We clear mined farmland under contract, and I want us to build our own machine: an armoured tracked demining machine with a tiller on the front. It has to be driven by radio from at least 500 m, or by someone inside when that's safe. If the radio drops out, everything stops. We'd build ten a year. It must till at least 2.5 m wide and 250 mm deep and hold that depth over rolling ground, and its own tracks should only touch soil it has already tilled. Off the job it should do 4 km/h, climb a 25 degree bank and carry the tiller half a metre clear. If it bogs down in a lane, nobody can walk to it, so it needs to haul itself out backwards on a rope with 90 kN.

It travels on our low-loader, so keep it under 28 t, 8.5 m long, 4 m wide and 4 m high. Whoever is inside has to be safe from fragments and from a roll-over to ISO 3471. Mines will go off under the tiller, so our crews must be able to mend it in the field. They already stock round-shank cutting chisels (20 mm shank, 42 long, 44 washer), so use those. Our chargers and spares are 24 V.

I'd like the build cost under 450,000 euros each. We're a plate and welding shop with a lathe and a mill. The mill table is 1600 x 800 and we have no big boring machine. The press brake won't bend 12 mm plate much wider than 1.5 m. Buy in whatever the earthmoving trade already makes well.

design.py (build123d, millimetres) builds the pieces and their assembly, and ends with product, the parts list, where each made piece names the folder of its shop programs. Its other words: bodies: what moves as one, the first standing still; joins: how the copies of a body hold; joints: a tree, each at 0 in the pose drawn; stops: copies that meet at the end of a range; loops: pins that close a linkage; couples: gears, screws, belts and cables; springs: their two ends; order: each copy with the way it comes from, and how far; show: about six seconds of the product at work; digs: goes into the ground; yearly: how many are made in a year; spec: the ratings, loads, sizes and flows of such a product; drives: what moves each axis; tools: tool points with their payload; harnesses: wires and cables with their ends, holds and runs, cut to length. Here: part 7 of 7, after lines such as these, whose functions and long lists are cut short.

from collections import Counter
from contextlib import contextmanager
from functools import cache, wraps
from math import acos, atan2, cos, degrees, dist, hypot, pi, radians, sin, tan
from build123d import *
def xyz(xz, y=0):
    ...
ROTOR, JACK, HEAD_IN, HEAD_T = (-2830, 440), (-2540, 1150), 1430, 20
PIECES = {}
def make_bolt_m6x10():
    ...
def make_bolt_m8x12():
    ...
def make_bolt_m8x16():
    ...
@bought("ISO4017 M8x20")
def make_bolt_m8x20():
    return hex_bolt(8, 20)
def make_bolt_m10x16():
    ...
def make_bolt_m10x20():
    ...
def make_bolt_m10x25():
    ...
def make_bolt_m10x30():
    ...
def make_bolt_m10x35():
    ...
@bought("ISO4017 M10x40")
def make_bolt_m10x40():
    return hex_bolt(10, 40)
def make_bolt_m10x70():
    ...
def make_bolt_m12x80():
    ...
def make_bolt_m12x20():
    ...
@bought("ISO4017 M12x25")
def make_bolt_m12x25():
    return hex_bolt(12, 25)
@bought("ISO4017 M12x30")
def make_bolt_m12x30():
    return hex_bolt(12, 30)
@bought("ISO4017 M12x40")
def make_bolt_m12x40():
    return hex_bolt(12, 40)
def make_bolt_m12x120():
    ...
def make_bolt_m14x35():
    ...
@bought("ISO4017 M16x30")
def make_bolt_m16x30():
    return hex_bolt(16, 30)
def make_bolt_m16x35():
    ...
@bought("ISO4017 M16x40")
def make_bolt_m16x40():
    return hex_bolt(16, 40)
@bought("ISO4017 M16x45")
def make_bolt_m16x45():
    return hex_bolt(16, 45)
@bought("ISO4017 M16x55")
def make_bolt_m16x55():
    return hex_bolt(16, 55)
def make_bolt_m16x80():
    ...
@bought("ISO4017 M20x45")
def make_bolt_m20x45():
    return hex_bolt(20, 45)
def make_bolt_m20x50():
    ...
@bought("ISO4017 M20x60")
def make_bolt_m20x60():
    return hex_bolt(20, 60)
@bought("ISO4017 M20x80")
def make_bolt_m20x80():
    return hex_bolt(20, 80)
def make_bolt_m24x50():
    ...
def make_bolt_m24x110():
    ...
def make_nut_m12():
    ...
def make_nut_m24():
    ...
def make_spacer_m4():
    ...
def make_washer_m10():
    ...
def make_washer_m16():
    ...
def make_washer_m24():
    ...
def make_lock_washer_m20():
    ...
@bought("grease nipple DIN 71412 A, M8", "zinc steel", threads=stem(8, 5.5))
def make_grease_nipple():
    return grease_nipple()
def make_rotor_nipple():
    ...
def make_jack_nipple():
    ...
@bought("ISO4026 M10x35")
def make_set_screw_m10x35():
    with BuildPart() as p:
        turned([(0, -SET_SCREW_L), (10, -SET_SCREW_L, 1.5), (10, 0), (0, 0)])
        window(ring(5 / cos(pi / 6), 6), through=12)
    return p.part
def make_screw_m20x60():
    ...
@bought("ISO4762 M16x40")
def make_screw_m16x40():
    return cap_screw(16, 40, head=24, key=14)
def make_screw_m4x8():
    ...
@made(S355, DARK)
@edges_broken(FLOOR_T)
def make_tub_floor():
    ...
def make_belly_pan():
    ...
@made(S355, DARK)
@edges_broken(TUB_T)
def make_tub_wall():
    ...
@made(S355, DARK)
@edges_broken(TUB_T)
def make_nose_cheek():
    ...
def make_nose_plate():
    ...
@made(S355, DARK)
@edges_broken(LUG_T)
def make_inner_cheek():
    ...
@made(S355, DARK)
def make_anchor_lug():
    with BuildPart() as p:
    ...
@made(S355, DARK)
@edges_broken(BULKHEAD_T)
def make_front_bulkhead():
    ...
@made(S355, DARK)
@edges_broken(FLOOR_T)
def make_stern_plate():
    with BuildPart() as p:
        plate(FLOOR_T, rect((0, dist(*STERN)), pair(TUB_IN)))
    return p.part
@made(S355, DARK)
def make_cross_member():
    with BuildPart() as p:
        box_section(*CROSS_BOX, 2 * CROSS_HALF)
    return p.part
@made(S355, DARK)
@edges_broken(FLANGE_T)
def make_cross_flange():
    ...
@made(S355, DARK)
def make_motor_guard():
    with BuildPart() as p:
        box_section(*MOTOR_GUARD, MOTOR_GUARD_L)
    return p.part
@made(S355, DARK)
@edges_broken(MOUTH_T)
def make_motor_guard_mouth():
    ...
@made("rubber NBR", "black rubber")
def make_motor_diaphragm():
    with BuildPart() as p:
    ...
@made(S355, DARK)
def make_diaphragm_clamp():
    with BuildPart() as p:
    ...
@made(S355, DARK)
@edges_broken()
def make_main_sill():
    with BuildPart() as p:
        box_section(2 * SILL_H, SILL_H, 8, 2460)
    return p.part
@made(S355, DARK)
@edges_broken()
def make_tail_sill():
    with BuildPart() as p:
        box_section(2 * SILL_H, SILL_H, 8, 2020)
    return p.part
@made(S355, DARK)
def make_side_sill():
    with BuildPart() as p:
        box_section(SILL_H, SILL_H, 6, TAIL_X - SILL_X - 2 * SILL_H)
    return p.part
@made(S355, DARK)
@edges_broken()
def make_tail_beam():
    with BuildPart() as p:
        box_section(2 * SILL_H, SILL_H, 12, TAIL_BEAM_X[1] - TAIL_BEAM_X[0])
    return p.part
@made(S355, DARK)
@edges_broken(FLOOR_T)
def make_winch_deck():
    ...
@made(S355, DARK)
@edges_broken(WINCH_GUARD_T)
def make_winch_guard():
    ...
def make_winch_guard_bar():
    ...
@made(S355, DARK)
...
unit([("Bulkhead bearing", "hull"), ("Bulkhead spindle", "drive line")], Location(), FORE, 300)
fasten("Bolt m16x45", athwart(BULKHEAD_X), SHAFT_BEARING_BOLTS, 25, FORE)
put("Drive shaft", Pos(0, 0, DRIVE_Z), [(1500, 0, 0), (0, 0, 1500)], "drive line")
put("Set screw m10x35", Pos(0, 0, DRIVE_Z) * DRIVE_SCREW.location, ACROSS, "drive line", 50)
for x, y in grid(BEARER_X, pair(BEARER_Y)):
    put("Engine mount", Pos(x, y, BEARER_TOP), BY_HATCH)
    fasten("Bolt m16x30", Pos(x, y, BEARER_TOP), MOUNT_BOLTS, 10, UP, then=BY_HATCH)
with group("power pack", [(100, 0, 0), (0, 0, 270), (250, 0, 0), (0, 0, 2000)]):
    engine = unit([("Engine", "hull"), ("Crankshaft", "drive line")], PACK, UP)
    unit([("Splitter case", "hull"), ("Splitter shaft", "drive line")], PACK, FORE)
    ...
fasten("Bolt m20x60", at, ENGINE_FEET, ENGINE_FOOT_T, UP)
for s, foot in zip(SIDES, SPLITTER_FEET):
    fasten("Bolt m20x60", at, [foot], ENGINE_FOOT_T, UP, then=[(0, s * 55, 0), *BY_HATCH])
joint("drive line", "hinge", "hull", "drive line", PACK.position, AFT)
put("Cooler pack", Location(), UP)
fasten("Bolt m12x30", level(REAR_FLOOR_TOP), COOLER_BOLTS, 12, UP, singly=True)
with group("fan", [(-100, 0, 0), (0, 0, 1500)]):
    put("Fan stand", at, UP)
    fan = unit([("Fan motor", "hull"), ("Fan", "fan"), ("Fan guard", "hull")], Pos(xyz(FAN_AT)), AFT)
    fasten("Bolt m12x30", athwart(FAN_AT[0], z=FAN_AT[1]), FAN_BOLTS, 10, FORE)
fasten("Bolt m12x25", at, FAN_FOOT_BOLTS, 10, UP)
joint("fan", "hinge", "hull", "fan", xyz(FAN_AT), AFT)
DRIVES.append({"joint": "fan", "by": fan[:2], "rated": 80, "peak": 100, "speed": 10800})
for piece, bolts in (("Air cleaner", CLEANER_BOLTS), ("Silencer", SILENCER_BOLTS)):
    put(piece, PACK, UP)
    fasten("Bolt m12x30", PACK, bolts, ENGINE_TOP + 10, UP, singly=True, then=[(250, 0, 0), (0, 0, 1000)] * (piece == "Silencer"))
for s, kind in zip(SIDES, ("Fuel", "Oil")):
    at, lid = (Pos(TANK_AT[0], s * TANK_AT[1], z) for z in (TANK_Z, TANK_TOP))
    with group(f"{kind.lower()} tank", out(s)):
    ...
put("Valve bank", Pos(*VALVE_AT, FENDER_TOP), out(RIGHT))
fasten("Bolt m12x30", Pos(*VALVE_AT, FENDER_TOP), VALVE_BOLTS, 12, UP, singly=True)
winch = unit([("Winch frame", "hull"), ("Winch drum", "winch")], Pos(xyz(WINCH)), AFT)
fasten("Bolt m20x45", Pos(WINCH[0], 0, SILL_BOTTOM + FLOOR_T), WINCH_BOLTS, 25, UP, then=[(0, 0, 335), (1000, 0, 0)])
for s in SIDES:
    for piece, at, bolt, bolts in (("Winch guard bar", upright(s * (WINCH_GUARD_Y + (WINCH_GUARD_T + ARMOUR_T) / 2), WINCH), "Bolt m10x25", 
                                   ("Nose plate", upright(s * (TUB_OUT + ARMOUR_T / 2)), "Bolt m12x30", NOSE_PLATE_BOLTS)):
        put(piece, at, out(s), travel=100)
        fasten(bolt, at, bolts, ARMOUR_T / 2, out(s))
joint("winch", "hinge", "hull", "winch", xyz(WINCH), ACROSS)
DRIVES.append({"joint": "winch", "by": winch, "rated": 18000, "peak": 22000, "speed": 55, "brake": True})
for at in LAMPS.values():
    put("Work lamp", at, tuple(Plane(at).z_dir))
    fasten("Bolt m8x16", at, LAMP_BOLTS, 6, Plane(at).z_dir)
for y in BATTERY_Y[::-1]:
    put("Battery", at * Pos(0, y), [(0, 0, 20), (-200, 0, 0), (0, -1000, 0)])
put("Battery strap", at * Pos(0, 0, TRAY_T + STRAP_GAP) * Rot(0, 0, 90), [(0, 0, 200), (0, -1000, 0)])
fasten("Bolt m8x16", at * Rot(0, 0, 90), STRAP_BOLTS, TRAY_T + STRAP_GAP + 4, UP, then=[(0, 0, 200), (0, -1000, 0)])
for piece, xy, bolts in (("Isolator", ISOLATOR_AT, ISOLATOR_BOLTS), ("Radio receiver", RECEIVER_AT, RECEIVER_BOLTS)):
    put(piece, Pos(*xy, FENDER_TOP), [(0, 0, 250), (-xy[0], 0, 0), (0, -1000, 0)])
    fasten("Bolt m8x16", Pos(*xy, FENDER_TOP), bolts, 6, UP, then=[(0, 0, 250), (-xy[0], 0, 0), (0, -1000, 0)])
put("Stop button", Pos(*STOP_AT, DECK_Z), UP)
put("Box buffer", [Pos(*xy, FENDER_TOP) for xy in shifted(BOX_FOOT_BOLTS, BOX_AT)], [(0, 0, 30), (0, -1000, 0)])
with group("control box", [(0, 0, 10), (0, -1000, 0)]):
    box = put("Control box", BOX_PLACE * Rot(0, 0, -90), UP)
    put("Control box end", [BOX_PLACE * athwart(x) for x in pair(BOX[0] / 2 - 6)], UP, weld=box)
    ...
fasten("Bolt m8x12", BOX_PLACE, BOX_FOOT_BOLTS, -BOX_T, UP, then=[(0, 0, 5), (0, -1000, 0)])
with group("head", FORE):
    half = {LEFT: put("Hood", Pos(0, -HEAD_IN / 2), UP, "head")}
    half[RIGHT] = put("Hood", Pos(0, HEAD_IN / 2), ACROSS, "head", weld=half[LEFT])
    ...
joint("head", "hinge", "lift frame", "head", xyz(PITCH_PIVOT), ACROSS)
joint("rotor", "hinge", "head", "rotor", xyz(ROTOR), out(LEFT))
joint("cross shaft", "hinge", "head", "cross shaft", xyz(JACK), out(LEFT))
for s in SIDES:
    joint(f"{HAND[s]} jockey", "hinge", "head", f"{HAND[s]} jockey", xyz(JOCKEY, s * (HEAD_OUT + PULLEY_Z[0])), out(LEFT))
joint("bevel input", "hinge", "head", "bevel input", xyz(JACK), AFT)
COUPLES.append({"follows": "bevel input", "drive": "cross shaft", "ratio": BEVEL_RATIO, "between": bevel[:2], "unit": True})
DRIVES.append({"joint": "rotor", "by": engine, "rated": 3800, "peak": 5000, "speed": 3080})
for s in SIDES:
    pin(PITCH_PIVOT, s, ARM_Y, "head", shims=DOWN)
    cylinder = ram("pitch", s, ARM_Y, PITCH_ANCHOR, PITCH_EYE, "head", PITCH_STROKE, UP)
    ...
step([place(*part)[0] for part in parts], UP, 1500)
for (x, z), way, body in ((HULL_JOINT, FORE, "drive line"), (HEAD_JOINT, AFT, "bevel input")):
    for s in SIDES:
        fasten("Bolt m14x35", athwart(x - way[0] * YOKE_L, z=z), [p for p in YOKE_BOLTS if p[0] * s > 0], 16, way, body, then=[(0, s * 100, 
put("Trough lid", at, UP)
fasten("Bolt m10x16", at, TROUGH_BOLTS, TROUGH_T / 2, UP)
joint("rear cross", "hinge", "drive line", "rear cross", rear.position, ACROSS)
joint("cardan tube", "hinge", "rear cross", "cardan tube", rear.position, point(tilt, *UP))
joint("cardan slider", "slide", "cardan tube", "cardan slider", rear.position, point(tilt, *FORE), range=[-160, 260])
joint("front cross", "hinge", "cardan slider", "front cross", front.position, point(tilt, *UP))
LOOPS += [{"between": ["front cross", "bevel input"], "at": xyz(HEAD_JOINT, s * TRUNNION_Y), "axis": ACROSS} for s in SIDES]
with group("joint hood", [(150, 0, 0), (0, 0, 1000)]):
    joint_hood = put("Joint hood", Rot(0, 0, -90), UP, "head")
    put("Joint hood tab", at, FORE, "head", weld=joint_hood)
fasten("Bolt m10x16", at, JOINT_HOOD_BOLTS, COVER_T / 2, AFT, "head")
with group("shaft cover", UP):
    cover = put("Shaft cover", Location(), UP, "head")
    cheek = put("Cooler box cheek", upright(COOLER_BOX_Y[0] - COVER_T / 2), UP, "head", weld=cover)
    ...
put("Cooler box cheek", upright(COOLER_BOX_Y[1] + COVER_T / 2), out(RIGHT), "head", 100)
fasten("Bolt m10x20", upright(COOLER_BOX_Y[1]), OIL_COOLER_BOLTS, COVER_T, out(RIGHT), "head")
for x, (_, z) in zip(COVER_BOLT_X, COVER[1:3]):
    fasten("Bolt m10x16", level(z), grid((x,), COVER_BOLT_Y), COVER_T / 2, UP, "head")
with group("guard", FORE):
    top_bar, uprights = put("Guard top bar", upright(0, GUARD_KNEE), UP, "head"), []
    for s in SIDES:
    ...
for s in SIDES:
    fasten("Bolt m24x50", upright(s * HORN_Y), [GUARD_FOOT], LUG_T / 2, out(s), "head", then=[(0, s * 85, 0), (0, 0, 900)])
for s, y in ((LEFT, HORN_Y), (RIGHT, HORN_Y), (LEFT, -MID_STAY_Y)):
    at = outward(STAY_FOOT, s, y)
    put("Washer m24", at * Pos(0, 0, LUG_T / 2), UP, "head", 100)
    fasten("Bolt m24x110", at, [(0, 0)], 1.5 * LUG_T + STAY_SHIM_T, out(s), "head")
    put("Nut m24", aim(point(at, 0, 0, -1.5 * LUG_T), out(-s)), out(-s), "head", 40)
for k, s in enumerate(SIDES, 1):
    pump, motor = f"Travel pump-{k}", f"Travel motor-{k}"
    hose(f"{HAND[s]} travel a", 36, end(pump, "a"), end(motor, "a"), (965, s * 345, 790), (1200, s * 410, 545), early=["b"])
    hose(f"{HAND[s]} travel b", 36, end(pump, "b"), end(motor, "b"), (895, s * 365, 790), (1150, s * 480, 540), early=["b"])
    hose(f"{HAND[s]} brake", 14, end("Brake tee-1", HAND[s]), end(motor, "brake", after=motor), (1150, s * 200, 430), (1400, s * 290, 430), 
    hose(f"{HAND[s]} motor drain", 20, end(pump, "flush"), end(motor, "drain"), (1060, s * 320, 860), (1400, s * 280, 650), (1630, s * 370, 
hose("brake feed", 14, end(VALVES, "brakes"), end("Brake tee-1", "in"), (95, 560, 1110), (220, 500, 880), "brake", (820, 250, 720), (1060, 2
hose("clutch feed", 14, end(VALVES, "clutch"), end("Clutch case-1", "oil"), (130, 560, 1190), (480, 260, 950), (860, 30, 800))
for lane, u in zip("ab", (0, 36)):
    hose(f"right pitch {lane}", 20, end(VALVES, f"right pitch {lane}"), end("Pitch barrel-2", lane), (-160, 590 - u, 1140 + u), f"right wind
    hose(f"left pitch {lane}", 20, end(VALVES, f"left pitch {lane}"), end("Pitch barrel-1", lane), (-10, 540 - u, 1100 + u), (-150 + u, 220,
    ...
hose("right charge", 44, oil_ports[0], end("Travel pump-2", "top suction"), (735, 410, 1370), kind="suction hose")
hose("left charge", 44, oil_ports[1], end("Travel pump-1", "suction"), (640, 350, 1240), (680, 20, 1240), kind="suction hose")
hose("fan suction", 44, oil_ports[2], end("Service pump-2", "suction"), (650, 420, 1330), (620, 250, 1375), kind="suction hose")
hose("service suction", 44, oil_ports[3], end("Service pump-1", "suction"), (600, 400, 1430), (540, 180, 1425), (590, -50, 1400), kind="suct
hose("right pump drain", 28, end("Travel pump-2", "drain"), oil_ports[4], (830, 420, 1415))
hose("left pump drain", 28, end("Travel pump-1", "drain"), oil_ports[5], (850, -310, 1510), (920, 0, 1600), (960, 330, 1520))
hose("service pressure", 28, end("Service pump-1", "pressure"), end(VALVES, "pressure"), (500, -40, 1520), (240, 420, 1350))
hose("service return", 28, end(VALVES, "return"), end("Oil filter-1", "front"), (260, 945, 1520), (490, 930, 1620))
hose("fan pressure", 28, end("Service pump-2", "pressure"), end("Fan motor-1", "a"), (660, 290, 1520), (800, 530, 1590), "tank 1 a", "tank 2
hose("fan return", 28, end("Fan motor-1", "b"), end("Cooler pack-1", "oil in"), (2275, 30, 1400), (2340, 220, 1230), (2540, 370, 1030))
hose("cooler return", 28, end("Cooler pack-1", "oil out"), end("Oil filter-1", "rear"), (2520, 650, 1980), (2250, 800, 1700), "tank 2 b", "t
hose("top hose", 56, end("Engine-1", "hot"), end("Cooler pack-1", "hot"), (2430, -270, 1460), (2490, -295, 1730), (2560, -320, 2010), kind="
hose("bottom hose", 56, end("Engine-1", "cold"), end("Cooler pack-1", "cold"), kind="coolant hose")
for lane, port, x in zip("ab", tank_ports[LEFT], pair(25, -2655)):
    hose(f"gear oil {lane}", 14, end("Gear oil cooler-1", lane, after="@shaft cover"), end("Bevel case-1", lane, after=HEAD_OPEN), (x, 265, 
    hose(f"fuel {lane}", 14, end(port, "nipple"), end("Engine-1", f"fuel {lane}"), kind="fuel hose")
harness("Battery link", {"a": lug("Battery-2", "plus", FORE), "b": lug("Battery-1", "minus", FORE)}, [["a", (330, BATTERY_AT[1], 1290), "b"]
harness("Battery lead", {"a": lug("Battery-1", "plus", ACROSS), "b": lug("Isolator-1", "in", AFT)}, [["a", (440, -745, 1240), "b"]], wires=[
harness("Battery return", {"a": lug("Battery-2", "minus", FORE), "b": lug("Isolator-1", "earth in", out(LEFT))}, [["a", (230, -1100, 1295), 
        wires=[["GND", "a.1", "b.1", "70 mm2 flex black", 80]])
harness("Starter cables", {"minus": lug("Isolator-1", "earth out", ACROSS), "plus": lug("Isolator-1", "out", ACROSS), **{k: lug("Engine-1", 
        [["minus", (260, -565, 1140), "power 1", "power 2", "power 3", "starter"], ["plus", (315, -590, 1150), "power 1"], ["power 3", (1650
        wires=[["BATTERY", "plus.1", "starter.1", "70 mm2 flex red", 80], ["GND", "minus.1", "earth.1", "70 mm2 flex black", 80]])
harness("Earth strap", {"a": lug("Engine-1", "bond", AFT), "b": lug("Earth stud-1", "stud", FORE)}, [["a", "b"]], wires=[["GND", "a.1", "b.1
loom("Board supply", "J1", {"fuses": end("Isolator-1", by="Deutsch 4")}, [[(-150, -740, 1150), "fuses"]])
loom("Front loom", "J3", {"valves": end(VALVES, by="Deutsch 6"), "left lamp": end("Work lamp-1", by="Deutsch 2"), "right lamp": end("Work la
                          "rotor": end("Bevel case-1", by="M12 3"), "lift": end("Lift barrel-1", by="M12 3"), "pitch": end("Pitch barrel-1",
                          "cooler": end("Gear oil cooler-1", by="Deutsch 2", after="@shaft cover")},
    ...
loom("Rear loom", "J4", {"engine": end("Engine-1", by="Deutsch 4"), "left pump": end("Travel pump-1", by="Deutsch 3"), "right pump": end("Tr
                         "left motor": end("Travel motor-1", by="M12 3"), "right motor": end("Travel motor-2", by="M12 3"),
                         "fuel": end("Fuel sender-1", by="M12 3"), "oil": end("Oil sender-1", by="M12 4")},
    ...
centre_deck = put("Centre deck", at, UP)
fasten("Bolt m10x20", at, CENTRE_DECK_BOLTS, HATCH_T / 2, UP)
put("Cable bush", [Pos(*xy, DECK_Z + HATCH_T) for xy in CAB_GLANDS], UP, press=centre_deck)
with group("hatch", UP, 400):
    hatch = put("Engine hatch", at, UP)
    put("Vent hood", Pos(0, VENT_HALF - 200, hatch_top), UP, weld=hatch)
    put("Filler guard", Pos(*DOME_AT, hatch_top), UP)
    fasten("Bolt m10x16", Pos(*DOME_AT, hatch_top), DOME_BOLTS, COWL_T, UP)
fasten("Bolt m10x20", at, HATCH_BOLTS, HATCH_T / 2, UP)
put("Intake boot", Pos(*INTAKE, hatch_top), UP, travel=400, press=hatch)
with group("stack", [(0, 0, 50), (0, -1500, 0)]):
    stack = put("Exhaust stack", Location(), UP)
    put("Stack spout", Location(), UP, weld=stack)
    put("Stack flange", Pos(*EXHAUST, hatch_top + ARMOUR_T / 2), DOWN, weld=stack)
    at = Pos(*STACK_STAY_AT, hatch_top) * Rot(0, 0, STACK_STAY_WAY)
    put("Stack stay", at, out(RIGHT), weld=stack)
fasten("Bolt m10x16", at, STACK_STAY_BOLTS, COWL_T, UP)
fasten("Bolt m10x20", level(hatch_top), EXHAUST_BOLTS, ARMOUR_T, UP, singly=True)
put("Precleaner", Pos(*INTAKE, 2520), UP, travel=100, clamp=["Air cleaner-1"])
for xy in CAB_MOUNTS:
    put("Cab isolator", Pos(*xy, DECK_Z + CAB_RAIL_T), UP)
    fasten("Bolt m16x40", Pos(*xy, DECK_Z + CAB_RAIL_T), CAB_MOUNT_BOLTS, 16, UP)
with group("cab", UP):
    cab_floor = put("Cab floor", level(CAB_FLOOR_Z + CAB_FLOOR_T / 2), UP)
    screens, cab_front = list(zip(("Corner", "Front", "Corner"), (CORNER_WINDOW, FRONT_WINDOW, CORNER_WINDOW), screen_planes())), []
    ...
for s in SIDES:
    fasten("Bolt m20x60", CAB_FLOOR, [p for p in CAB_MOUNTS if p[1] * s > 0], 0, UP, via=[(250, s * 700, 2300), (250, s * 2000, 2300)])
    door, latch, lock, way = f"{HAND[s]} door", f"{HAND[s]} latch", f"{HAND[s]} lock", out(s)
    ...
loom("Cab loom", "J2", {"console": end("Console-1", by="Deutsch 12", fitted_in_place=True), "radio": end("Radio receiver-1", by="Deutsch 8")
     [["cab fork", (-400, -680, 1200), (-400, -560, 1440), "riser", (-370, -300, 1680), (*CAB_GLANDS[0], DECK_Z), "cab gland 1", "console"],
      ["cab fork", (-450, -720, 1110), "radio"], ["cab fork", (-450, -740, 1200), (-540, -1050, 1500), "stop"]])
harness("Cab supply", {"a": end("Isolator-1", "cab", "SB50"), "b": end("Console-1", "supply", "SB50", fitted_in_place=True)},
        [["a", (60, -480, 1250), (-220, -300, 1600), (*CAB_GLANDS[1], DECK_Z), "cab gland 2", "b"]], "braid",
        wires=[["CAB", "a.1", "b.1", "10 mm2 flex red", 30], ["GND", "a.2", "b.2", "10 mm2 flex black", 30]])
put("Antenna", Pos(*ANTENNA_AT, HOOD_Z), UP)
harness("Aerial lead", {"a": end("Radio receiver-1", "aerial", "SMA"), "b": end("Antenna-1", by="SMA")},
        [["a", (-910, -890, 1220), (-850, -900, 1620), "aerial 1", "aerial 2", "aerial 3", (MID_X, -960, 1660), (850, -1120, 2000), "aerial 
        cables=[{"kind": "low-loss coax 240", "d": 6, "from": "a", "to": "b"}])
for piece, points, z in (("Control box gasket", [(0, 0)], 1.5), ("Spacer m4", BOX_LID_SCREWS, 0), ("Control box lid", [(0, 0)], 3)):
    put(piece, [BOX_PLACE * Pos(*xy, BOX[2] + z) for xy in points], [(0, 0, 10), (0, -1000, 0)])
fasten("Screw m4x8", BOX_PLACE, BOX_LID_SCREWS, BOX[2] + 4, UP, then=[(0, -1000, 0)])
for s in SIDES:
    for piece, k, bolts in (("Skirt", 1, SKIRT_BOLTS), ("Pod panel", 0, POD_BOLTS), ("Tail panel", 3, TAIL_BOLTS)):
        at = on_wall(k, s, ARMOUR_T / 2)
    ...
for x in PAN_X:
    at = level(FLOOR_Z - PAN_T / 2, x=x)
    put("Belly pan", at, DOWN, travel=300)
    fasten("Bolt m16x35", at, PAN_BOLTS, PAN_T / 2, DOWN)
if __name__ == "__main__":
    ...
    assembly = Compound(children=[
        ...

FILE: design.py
        *[at * make_short_dip_pipe() for at in PLACES["Short dip pipe"]],  # Short dip pipe
        *[at * make_oil_tank_top() for at in PLACES["Oil tank top"]],  # Oil tank top
        *[at * make_oil_port() for at in PLACES["Oil port"]],  # Oil port
        *[at * make_hose_clamp_28() for at in PLACES["Hose clamp 28"]],  # Hose clamp 28
        *[at * make_filter_flange() for at in PLACES["Filter flange"]],  # Filter flange
        *[at * make_oil_filter() for at in PLACES["Oil filter"]],  # Oil filter
        *[at * make_oil_sender() for at in PLACES["Oil sender"]],  # Oil sender
        *[at * make_bolt_m10x25() for at in PLACES["Bolt m10x25"]],  # Bolt m10x25
        *[at * make_valve_bank() for at in PLACES["Valve bank"]],  # Valve bank
        *[at * make_winch_frame() for at in PLACES["Winch frame"]],  # Winch frame
        *[at * make_winch_drum() for at in PLACES["Winch drum"]],  # Winch drum
        *[at * make_winch_guard_bar() for at in PLACES["Winch guard bar"]],  # Winch guard bar
        *[at * make_nose_plate() for at in PLACES["Nose plate"]],  # Nose plate
        *[at * make_work_lamp() for at in PLACES["Work lamp"]],  # Work lamp
        *[at * make_bolt_m8x16() for at in PLACES["Bolt m8x16"]],  # Bolt m8x16
        *[at * make_battery() for at in PLACES["Battery"]],  # Battery
        *[at * make_battery_strap() for at in PLACES["Battery strap"]],  # Battery strap
        *[at * make_bolt_m8x12() for at in PLACES["Bolt m8x12"]],  # Bolt m8x12
        *[at * make_isolator() for at in PLACES["Isolator"]],  # Isolator
        *[at * make_radio_receiver() for at in PLACES["Radio receiver"]],  # Radio receiver
        *[at * make_stop_button() for at in PLACES["Stop button"]],  # Stop button
        *[at * make_box_buffer() for at in PLACES["Box buffer"]],  # Box buffer
        *[at * make_control_box() for at in PLACES["Control box"]],  # Control box
        *[at * make_control_box_end() for at in PLACES["Control box end"]],  # Control box end
        *[at * make_control_box_foot() for at in PLACES["Control box foot"]],  # Control box foot
        *[at * make_standoff() for at in PLACES["Standoff"]],  # Standoff
        *[at * make_cable_gland_16() for at in PLACES["Cable gland 16"]],  # Cable gland 16
        *[at * make_cable_gland_15() for at in PLACES["Cable gland 15"]],  # Cable gland 15
        *[at * make_cable_gland_14() for at in PLACES["Cable gland 14"]],  # Cable gland 14
        *[at * make_cable_gland_8() for at in PLACES["Cable gland 8"]],  # Cable gland 8
        *[at * make_control_board() for at in PLACES["Control board"]],  # Control board
        *[at * make_screw_m4x8() for at in PLACES["Screw m4x8"]],  # Screw m4x8
        *[at * make_hood() for at in PLACES["Hood"]],  # Hood
        *[at * make_hood_liner() for at in PLACES["Hood liner"]],  # Hood liner
        *[at * make_front_beam() for at in PLACES["Front beam"]],  # Front beam
        *[at * make_rear_beam() for at in PLACES["Rear beam"]],  # Rear beam
        *[at * make_gearbox_pad() for at in PLACES["Gearbox pad"]],  # Gearbox pad
        *[at * make_hitch_tower() for at in PLACES["Hitch tower"]],  # Hitch tower
        *[at * make_hood_rib() for at in PLACES["Hood rib"]],  # Hood rib
        *[at * make_top_beam() for at in PLACES["Top beam"]],  # Top beam
        *[at * make_stay_cheek() for at in PLACES["Stay cheek"]],  # Stay cheek
        *[at * make_head_side() for at in PLACES["Head side"]],  # Head side
        *[at * make_hood_shoulder() for at in PLACES["Hood shoulder"]],  # Hood shoulder
        *[at * make_hood_back() for at in PLACES["Hood back"]],  # Hood back
        *[at * make_upper_case_wall() for at in PLACES["Upper case wall"]],  # Upper case wall
        *[at * make_lower_case_wall() for at in PLACES["Lower case wall"]],  # Lower case wall
        *[at * make_jockey_lug() for at in PLACES["Jockey lug"]],  # Jockey lug
        *[at * make_case_ring() for at in PLACES["Case ring"]],  # Case ring
        *[at * make_rotor_core() for at in PLACES["Rotor core"]],  # Rotor core
        *[at * make_rotor_disc() for at in PLACES["Rotor disc"]],  # Rotor disc
        *[at * make_rotor_hub() for at in PLACES["Rotor hub"]],  # Rotor hub
        *[at * make_wrap_ring() for at in PLACES["Wrap ring"]],  # Wrap ring
        *[at * make_basket_tube() for at in PLACES["Basket tube"]],  # Basket tube
        *[at * make_basket_tube_cap() for at in PLACES["Basket tube cap"]],  # Basket tube cap
        *[at * make_chisel_holder() for at in PLACES["Chisel holder"]],  # Chisel holder
        *[at * make_chisel_socket() for at in PLACES["Chisel socket"]],  # Chisel socket
        *[at * make_chisel() for at in PLACES["Chisel"]],  # Chisel
        *[at * make_balance_plug() for at in PLACES["Balance plug"]],  # Balance plug
        *[at * make_bevel_input() for at in PLACES["Bevel input"]],  # Bevel input
        *[at * make_bevel_output() for at in PLACES["Bevel output"]],  # Bevel output

        *[at * make_bevel_case() for at in PLACES["Bevel case"]],  # Bevel case
        *[at * make_bolt_m16x35() for at in PLACES["Bolt m16x35"]],  # Bolt m16x35
        *[at * make_stub_shaft() for at in PLACES["Stub shaft"]],  # Stub shaft
        *[at * make_screw_m20x60() for at in PLACES["Screw m20x60"]],  # Screw m20x60
        *[at * make_rotor_housing() for at in PLACES["Rotor housing"]],  # Rotor housing
        *[at * make_rotor_seal() for at in PLACES["Rotor seal"]],  # Rotor seal
        *[at * make_locating_ring() for at in PLACES["Locating ring"]],  # Locating ring
        *[at * make_rotor_inner_ring() for at in PLACES["Rotor inner ring"]],  # Rotor inner ring
        *[at * make_rotor_outer_ring() for at in PLACES["Rotor outer ring"]],  # Rotor outer ring
        *[at * make_cross_shaft() for at in PLACES["Cross shaft"]],  # Cross shaft
        *[at * make_jack_shaft() for at in PLACES["Jack shaft"]],  # Jack shaft
        *[at * make_jack_inner_ring() for at in PLACES["Jack inner ring"]],  # Jack inner ring
        *[at * make_jack_outer_ring() for at in PLACES["Jack outer ring"]],  # Jack outer ring
        *[at * make_jack_spacer() for at in PLACES["Jack spacer"]],  # Jack spacer
        *[at * make_jack_housing() for at in PLACES["Jack housing"]],  # Jack housing
        *[at * make_jack_inner_seal() for at in PLACES["Jack inner seal"]],  # Jack inner seal
        *[at * make_jack_key() for at in PLACES["Jack key"]],  # Jack key
        *[at * make_pipe_grommet() for at in PLACES["Pipe grommet"]],  # Pipe grommet
        *[at * make_case_breather() for at in PLACES["Case breather"]],  # Case breather
        *[at * make_jack_nipple() for at in PLACES["Jack nipple"]],  # Jack nipple
        *[at * make_jack_sleeve() for at in PLACES["Jack sleeve"]],  # Jack sleeve
        *[at * make_jack_cap() for at in PLACES["Jack cap"]],  # Jack cap
        *[at * make_bolt_m12x80() for at in PLACES["Bolt m12x80"]],  # Bolt m12x80
        *[at * make_jack_outer_seal() for at in PLACES["Jack outer seal"]],  # Jack outer seal
        *[at * make_jack_pulley() for at in PLACES["Jack pulley"]],  # Jack pulley
        *[at * make_shaft_end_plate() for at in PLACES["Shaft end plate"]],  # Shaft end plate
        *[at * make_lock_washer_m20() for at in PLACES["Lock washer m20"]],  # Lock washer m20
        *[at * make_bolt_m20x50() for at in PLACES["Bolt m20x50"]],  # Bolt m20x50
        *[at * make_rotor_nipple() for at in PLACES["Rotor nipple"]],  # Rotor nipple
        *[at * make_rotor_sleeve() for at in PLACES["Rotor sleeve"]],  # Rotor sleeve
        *[at * make_rotor_cap() for at in PLACES["Rotor cap"]],  # Rotor cap
        *[at * make_bolt_m16x80() for at in PLACES["Bolt m16x80"]],  # Bolt m16x80
        *[at * make_rotor_key() for at in PLACES["Rotor key"]],  # Rotor key
        *[at * make_rotor_pulley() for at in PLACES["Rotor pulley"]],  # Rotor pulley
        *[at * make_jockey_slide() for at in PLACES["Jockey slide"]],  # Jockey slide
        *[at * make_washer_m16() for at in PLACES["Washer m16"]],  # Washer m16
        *[at * make_bolt_m12x120() for at in PLACES["Bolt m12x120"]],  # Bolt m12x120
        *[at * make_nut_m12() for at in PLACES["Nut m12"]],  # Nut m12
        *[at * make_jockey_axle() for at in PLACES["Jockey axle"]],  # Jockey axle
        *[at * make_jockey_pulley() for at in PLACES["Jockey pulley"]],  # Jockey pulley
        *[at * make_belt() for at in PLACES["Belt"]],  # Belt
        *[at * make_case_lid() for at in PLACES["Case lid"]],  # Case lid
        *[at * make_case_step() for at in PLACES["Case step"]],  # Case step
        *[at * make_port_cover() for at in PLACES["Port cover"]],  # Port cover
        *[at * make_bolt_m10x20() for at in PLACES["Bolt m10x20"]],  # Bolt m10x20
        *[at * make_side_wear_plate() for at in PLACES["Side wear plate"]],  # Side wear plate
        *[at * make_skid_cheek() for at in PLACES["Skid cheek"]],  # Skid cheek
        *[at * make_skid_sole() for at in PLACES["Skid sole"]],  # Skid sole
        *[at * make_debris_mat() for at in PLACES["Debris mat"]],  # Debris mat
        *[at * make_mat_strip() for at in PLACES["Mat strip"]],  # Mat strip
        *[at * make_bolt_m10x35() for at in PLACES["Bolt m10x35"]],  # Bolt m10x35
        *[at * make_pitch_barrel() for at in PLACES["Pitch barrel"]],  # Pitch barrel
        *[at * make_pitch_rod() for at in PLACES["Pitch rod"]],  # Pitch rod
        *[at * make_cardan_flange() for at in PLACES["Cardan flange"]],  # Cardan flange
        *[at * make_cardan_cross() for at in PLACES["Cardan cross"]],  # Cardan cross
        *[at * make_cardan_tube() for at in PLACES["Cardan tube"]],  # Cardan tube
        *[at * make_cardan_inner_guard() for at in PLACES["Cardan inner guard"]],  # Cardan inner guard
        *[at * make_cardan_slider() for at in PLACES["Cardan slider"]],  # Cardan slider
        *[at * make_cardan_outer_guard() for at in PLACES["Cardan outer guard"]],  # Cardan outer guard
        *[at * make_bolt_m14x35() for at in PLACES["Bolt m14x35"]],  # Bolt m14x35
        *[at * make_trough_lid() for at in PLACES["Trough lid"]],  # Trough lid
        *[at * make_bolt_m10x16() for at in PLACES["Bolt m10x16"]],  # Bolt m10x16
        *[at * make_joint_hood() for at in PLACES["Joint hood"]],  # Joint hood
        *[at * make_joint_hood_tab() for at in PLACES["Joint hood tab"]],  # Joint hood tab
        *[at * make_shaft_cover() for at in PLACES["Shaft cover"]],  # Shaft cover
        *[at * make_cooler_box_cheek() for at in PLACES["Cooler box cheek"]],  # Cooler box cheek
        *[at * make_cooler_box_roof() for at in PLACES["Cooler box roof"]],  # Cooler box roof
        *[at * make_cooler_box_front() for at in PLACES["Cooler box front"]],  # Cooler box front
        *[at * make_gear_oil_cooler() for at in PLACES["Gear oil cooler"]],  # Gear oil cooler
        *[at * make_guard_top_bar() for at in PLACES["Guard top bar"]],  # Guard top bar
        *[at * make_guard_horn() for at in PLACES["Guard horn"]],  # Guard horn
        *[at * make_guard_upright() for at in PLACES["Guard upright"]],  # Guard upright
        *[at * make_guard_foot() for at in PLACES["Guard foot"]],  # Guard foot
        *[at * make_guard_stay() for at in PLACES["Guard stay"]],  # Guard stay
        *[at * make_guard_low_bar() for at in PLACES["Guard low bar"]],  # Guard low bar
        *[at * make_guard_picket() for at in PLACES["Guard picket"]],  # Guard picket
        *[at * make_guard_mid_stay() for at in PLACES["Guard mid stay"]],  # Guard mid stay
        *[at * make_bolt_m24x50() for at in PLACES["Bolt m24x50"]],  # Bolt m24x50
        *[at * make_washer_m24() for at in PLACES["Washer m24"]],  # Washer m24
        *[at * make_bolt_m24x110() for at in PLACES["Bolt m24x110"]],  # Bolt m24x110
        *[at * make_nut_m24() for at in PLACES["Nut m24"]],  # Nut m24
        *[at * make_centre_deck() for at in PLACES["Centre deck"]],  # Centre deck
        *[at * make_cable_bush() for at in PLACES["Cable bush"]],  # Cable bush
        *[at * make_engine_hatch() for at in PLACES["Engine hatch"]],  # Engine hatch
        *[at * make_vent_hood() for at in PLACES["Vent hood"]],  # Vent hood
        *[at * make_filler_guard() for at in PLACES["Filler guard"]],  # Filler guard
        *[at * make_intake_boot() for at in PLACES["Intake boot"]],  # Intake boot
        *[at * make_precleaner() for at in PLACES["Precleaner"]],  # Precleaner
        *[at * make_exhaust_stack() for at in PLACES["Exhaust stack"]],  # Exhaust stack
        *[at * make_stack_spout() for at in PLACES["Stack spout"]],  # Stack spout
        *[at * make_stack_flange() for at in PLACES["Stack flange"]],  # Stack flange
        *[at * make_stack_stay() for at in PLACES["Stack stay"]],  # Stack stay
        *[at * make_cab_isolator() for at in PLACES["Cab isolator"]],  # Cab isolator
        *[at * make_cab_floor() for at in PLACES["Cab floor"]],  # Cab floor
        *[at * make_corner_wall() for at in PLACES["Corner wall"]],  # Corner wall
        *[at * make_front_wall() for at in PLACES["Front wall"]],  # Front wall
        *[at * make_cab_apron() for at in PLACES["Cab apron"]],  # Cab apron
        *[at * make_cab_shelf() for at in PLACES["Cab shelf"]],  # Cab shelf
        *[at * make_cab_back() for at in PLACES["Cab back"]],  # Cab back
        *[at * make_duct_sill() for at in PLACES["Duct sill"]],  # Duct sill
        *[at * make_duct_web() for at in PLACES["Duct web"]],  # Duct web
        *[at * make_duct_baffle() for at in PLACES["Duct baffle"]],  # Duct baffle
        *[at * make_cab_side() for at in PLACES["Cab side"]],  # Cab side
        *[at * make_latch_ramp() for at in PLACES["Latch ramp"]],  # Latch ramp
        *[at * make_front_roof() for at in PLACES["Front roof"]],  # Front roof
        *[at * make_rear_roof() for at in PLACES["Rear roof"]],  # Rear roof
        *[at * make_roof_rail() for at in PLACES["Roof rail"]],  # Roof rail
        *[at * make_cable_gland_11() for at in PLACES["Cable gland 11"]],  # Cable gland 11
        *[at * make_console() for at in PLACES["Console"]],  # Console
        *[at * make_seat() for at in PLACES["Seat"]],  # Seat
        *[at * make_corner_pane_gasket() for at in PLACES["Corner pane gasket"]],  # Corner pane gasket
        *[at * make_corner_pane() for at in PLACES["Corner pane"]],  # Corner pane
        *[at * make_corner_window_box() for at in PLACES["Corner window box"]],  # Corner window box
        *[at * make_corner_window_frame() for at in PLACES["Corner window frame"]],  # Corner window frame
        *[at * make_bolt_m10x70() for at in PLACES["Bolt m10x70"]],  # Bolt m10x70
        *[at * make_cab_vent() for at in PLACES["Cab vent"]],  # Cab vent
        *[at * make_front_pane_gasket() for at in PLACES["Front pane gasket"]],  # Front pane gasket

        *[at * make_front_pane() for at in PLACES["Front pane"]],  # Front pane
        *[at * make_front_window_box() for at in PLACES["Front window box"]],  # Front window box
        *[at * make_front_window_frame() for at in PLACES["Front window frame"]],  # Front window frame
        *[at * make_small_pane_gasket() for at in PLACES["Small pane gasket"]],  # Small pane gasket
        *[at * make_small_pane() for at in PLACES["Small pane"]],  # Small pane
        *[at * make_small_window_box() for at in PLACES["Small window box"]],  # Small window box
        *[at * make_small_window_frame() for at in PLACES["Small window frame"]],  # Small window frame
        *[at * make_air_conditioner() for at in PLACES["Air conditioner"]],  # Air conditioner
        *[at * make_light_bar() for at in PLACES["Light bar"]],  # Light bar
        *[at * make_front_roof_shield() for at in PLACES["Front roof shield"]],  # Front roof shield
        *[at * make_rear_roof_shield() for at in PLACES["Rear roof shield"]],  # Rear roof shield
        *[at * make_bolt_m12x20() for at in PLACES["Bolt m12x20"]],  # Bolt m12x20
        *[at * make_roof_box() for at in PLACES["Roof box"]],  # Roof box
        *[at * make_roof_box_end() for at in PLACES["Roof box end"]],  # Roof box end
        *[at * make_bolt_m6x10() for at in PLACES["Bolt m6x10"]],  # Bolt m6x10
        *[at * make_cab_door() for at in PLACES["Cab door"]],  # Cab door
        *[at * make_lock_housing() for at in PLACES["Lock housing"]],  # Lock housing
        *[at * make_lock_spindle() for at in PLACES["Lock spindle"]],  # Lock spindle
        *[at * make_latch_heel() for at in PLACES["Latch heel"]],  # Latch heel
        *[at * make_door_seal() for at in PLACES["Door seal"]],  # Door seal
        *[at * make_handle_rose() for at in PLACES["Handle rose"]],  # Handle rose
        *[at * make_left_door_handle() for at in PLACES["Left door handle"]],  # Left door handle
        *[at * make_panel_lock() for at in PLACES["Panel lock"]],  # Panel lock
        *[at * make_latch_bar() for at in PLACES["Latch bar"]],  # Latch bar
        *[at * make_washer_m10() for at in PLACES["Washer m10"]],  # Washer m10
        *[at * make_fixed_hinge_leaf() for at in PLACES["Fixed hinge leaf"]],  # Fixed hinge leaf
        *[at * make_door_hinge_leaf() for at in PLACES["Door hinge leaf"]],  # Door hinge leaf
        *[at * make_bolt_m10x30() for at in PLACES["Bolt m10x30"]],  # Bolt m10x30
        *[at * make_right_door_handle() for at in PLACES["Right door handle"]],  # Right door handle
        *[at * make_antenna() for at in PLACES["Antenna"]],  # Antenna
        *[at * make_control_box_gasket() for at in PLACES["Control box gasket"]],  # Control box gasket
        *[at * make_spacer_m4() for at in PLACES["Spacer m4"]],  # Spacer m4
        *[at * make_control_box_lid() for at in PLACES["Control box lid"]],  # Control box lid
        *[at * make_skirt() for at in PLACES["Skirt"]],  # Skirt
        *[at * make_pod_panel() for at in PLACES["Pod panel"]],  # Pod panel
        *[at * make_tail_panel() for at in PLACES["Tail panel"]],  # Tail panel
        *[at * make_tail_bumper() for at in PLACES["Tail bumper"]],  # Tail bumper
        *[at * make_mid_panel() for at in PLACES["Mid panel"]],  # Mid panel
        *[at * make_door_guide() for at in PLACES["Door guide"]],  # Door guide
        *[at * make_latch_housing() for at in PLACES["Latch housing"]],  # Latch housing
        *[at * make_latch_cam() for at in PLACES["Latch cam"]],  # Latch cam
        *[at * make_engine_panel() for at in PLACES["Engine panel"]],  # Engine panel
        *[at * make_cooler_panel() for at in PLACES["Cooler panel"]],  # Cooler panel
        *[at * make_belly_pan() for at in PLACES["Belly pan"]],  # Belly pan
    ])

product = {
    "name": "Armoured tracked demining machine with tiller head",
    "yearly": 10,
    "pieces": PIECES, "bodies": BODIES, "joins": JOINS, "order": STEPS[0],
    "joints": JOINTS, "stops": STOPS, "loops": LOOPS, "couples": COUPLES, "springs": SPRINGS, "drives": DRIVES, "harnesses": HARNESSES,
    "digs": [copy for copy in BODIES["rotor"] + BODIES["head"] if copy.startswith(("Chisel", "Basket", "Balance", "Rotor disc", "Debris"))],
    "tools": [{"on": "Rotor core-1", "at": xyz(ROTOR), "payload_kg": 500}],
    "show": [{"move": {"lift": 145, "pitch": -70, "winch": 80}, "seconds": 1.5},
             {"move": {"lift": 80, "pitch": 160}, "seconds": 1},
             {"move": {"lift": 20, "pitch": 0}, "seconds": 0.8},
             {"move": {"lift": -38, "pitch": 0, "rotor": 360}, "seconds": 1},
             {"move": {"lift": -38, "pitch": 0, "left sprocket": 180, "right sprocket": 180, "rotor": 1440, "fan": 1440}, "seconds": 2.5, "steady": True}],
    "spec": {"grams": 25000000, "volts": 24},
}
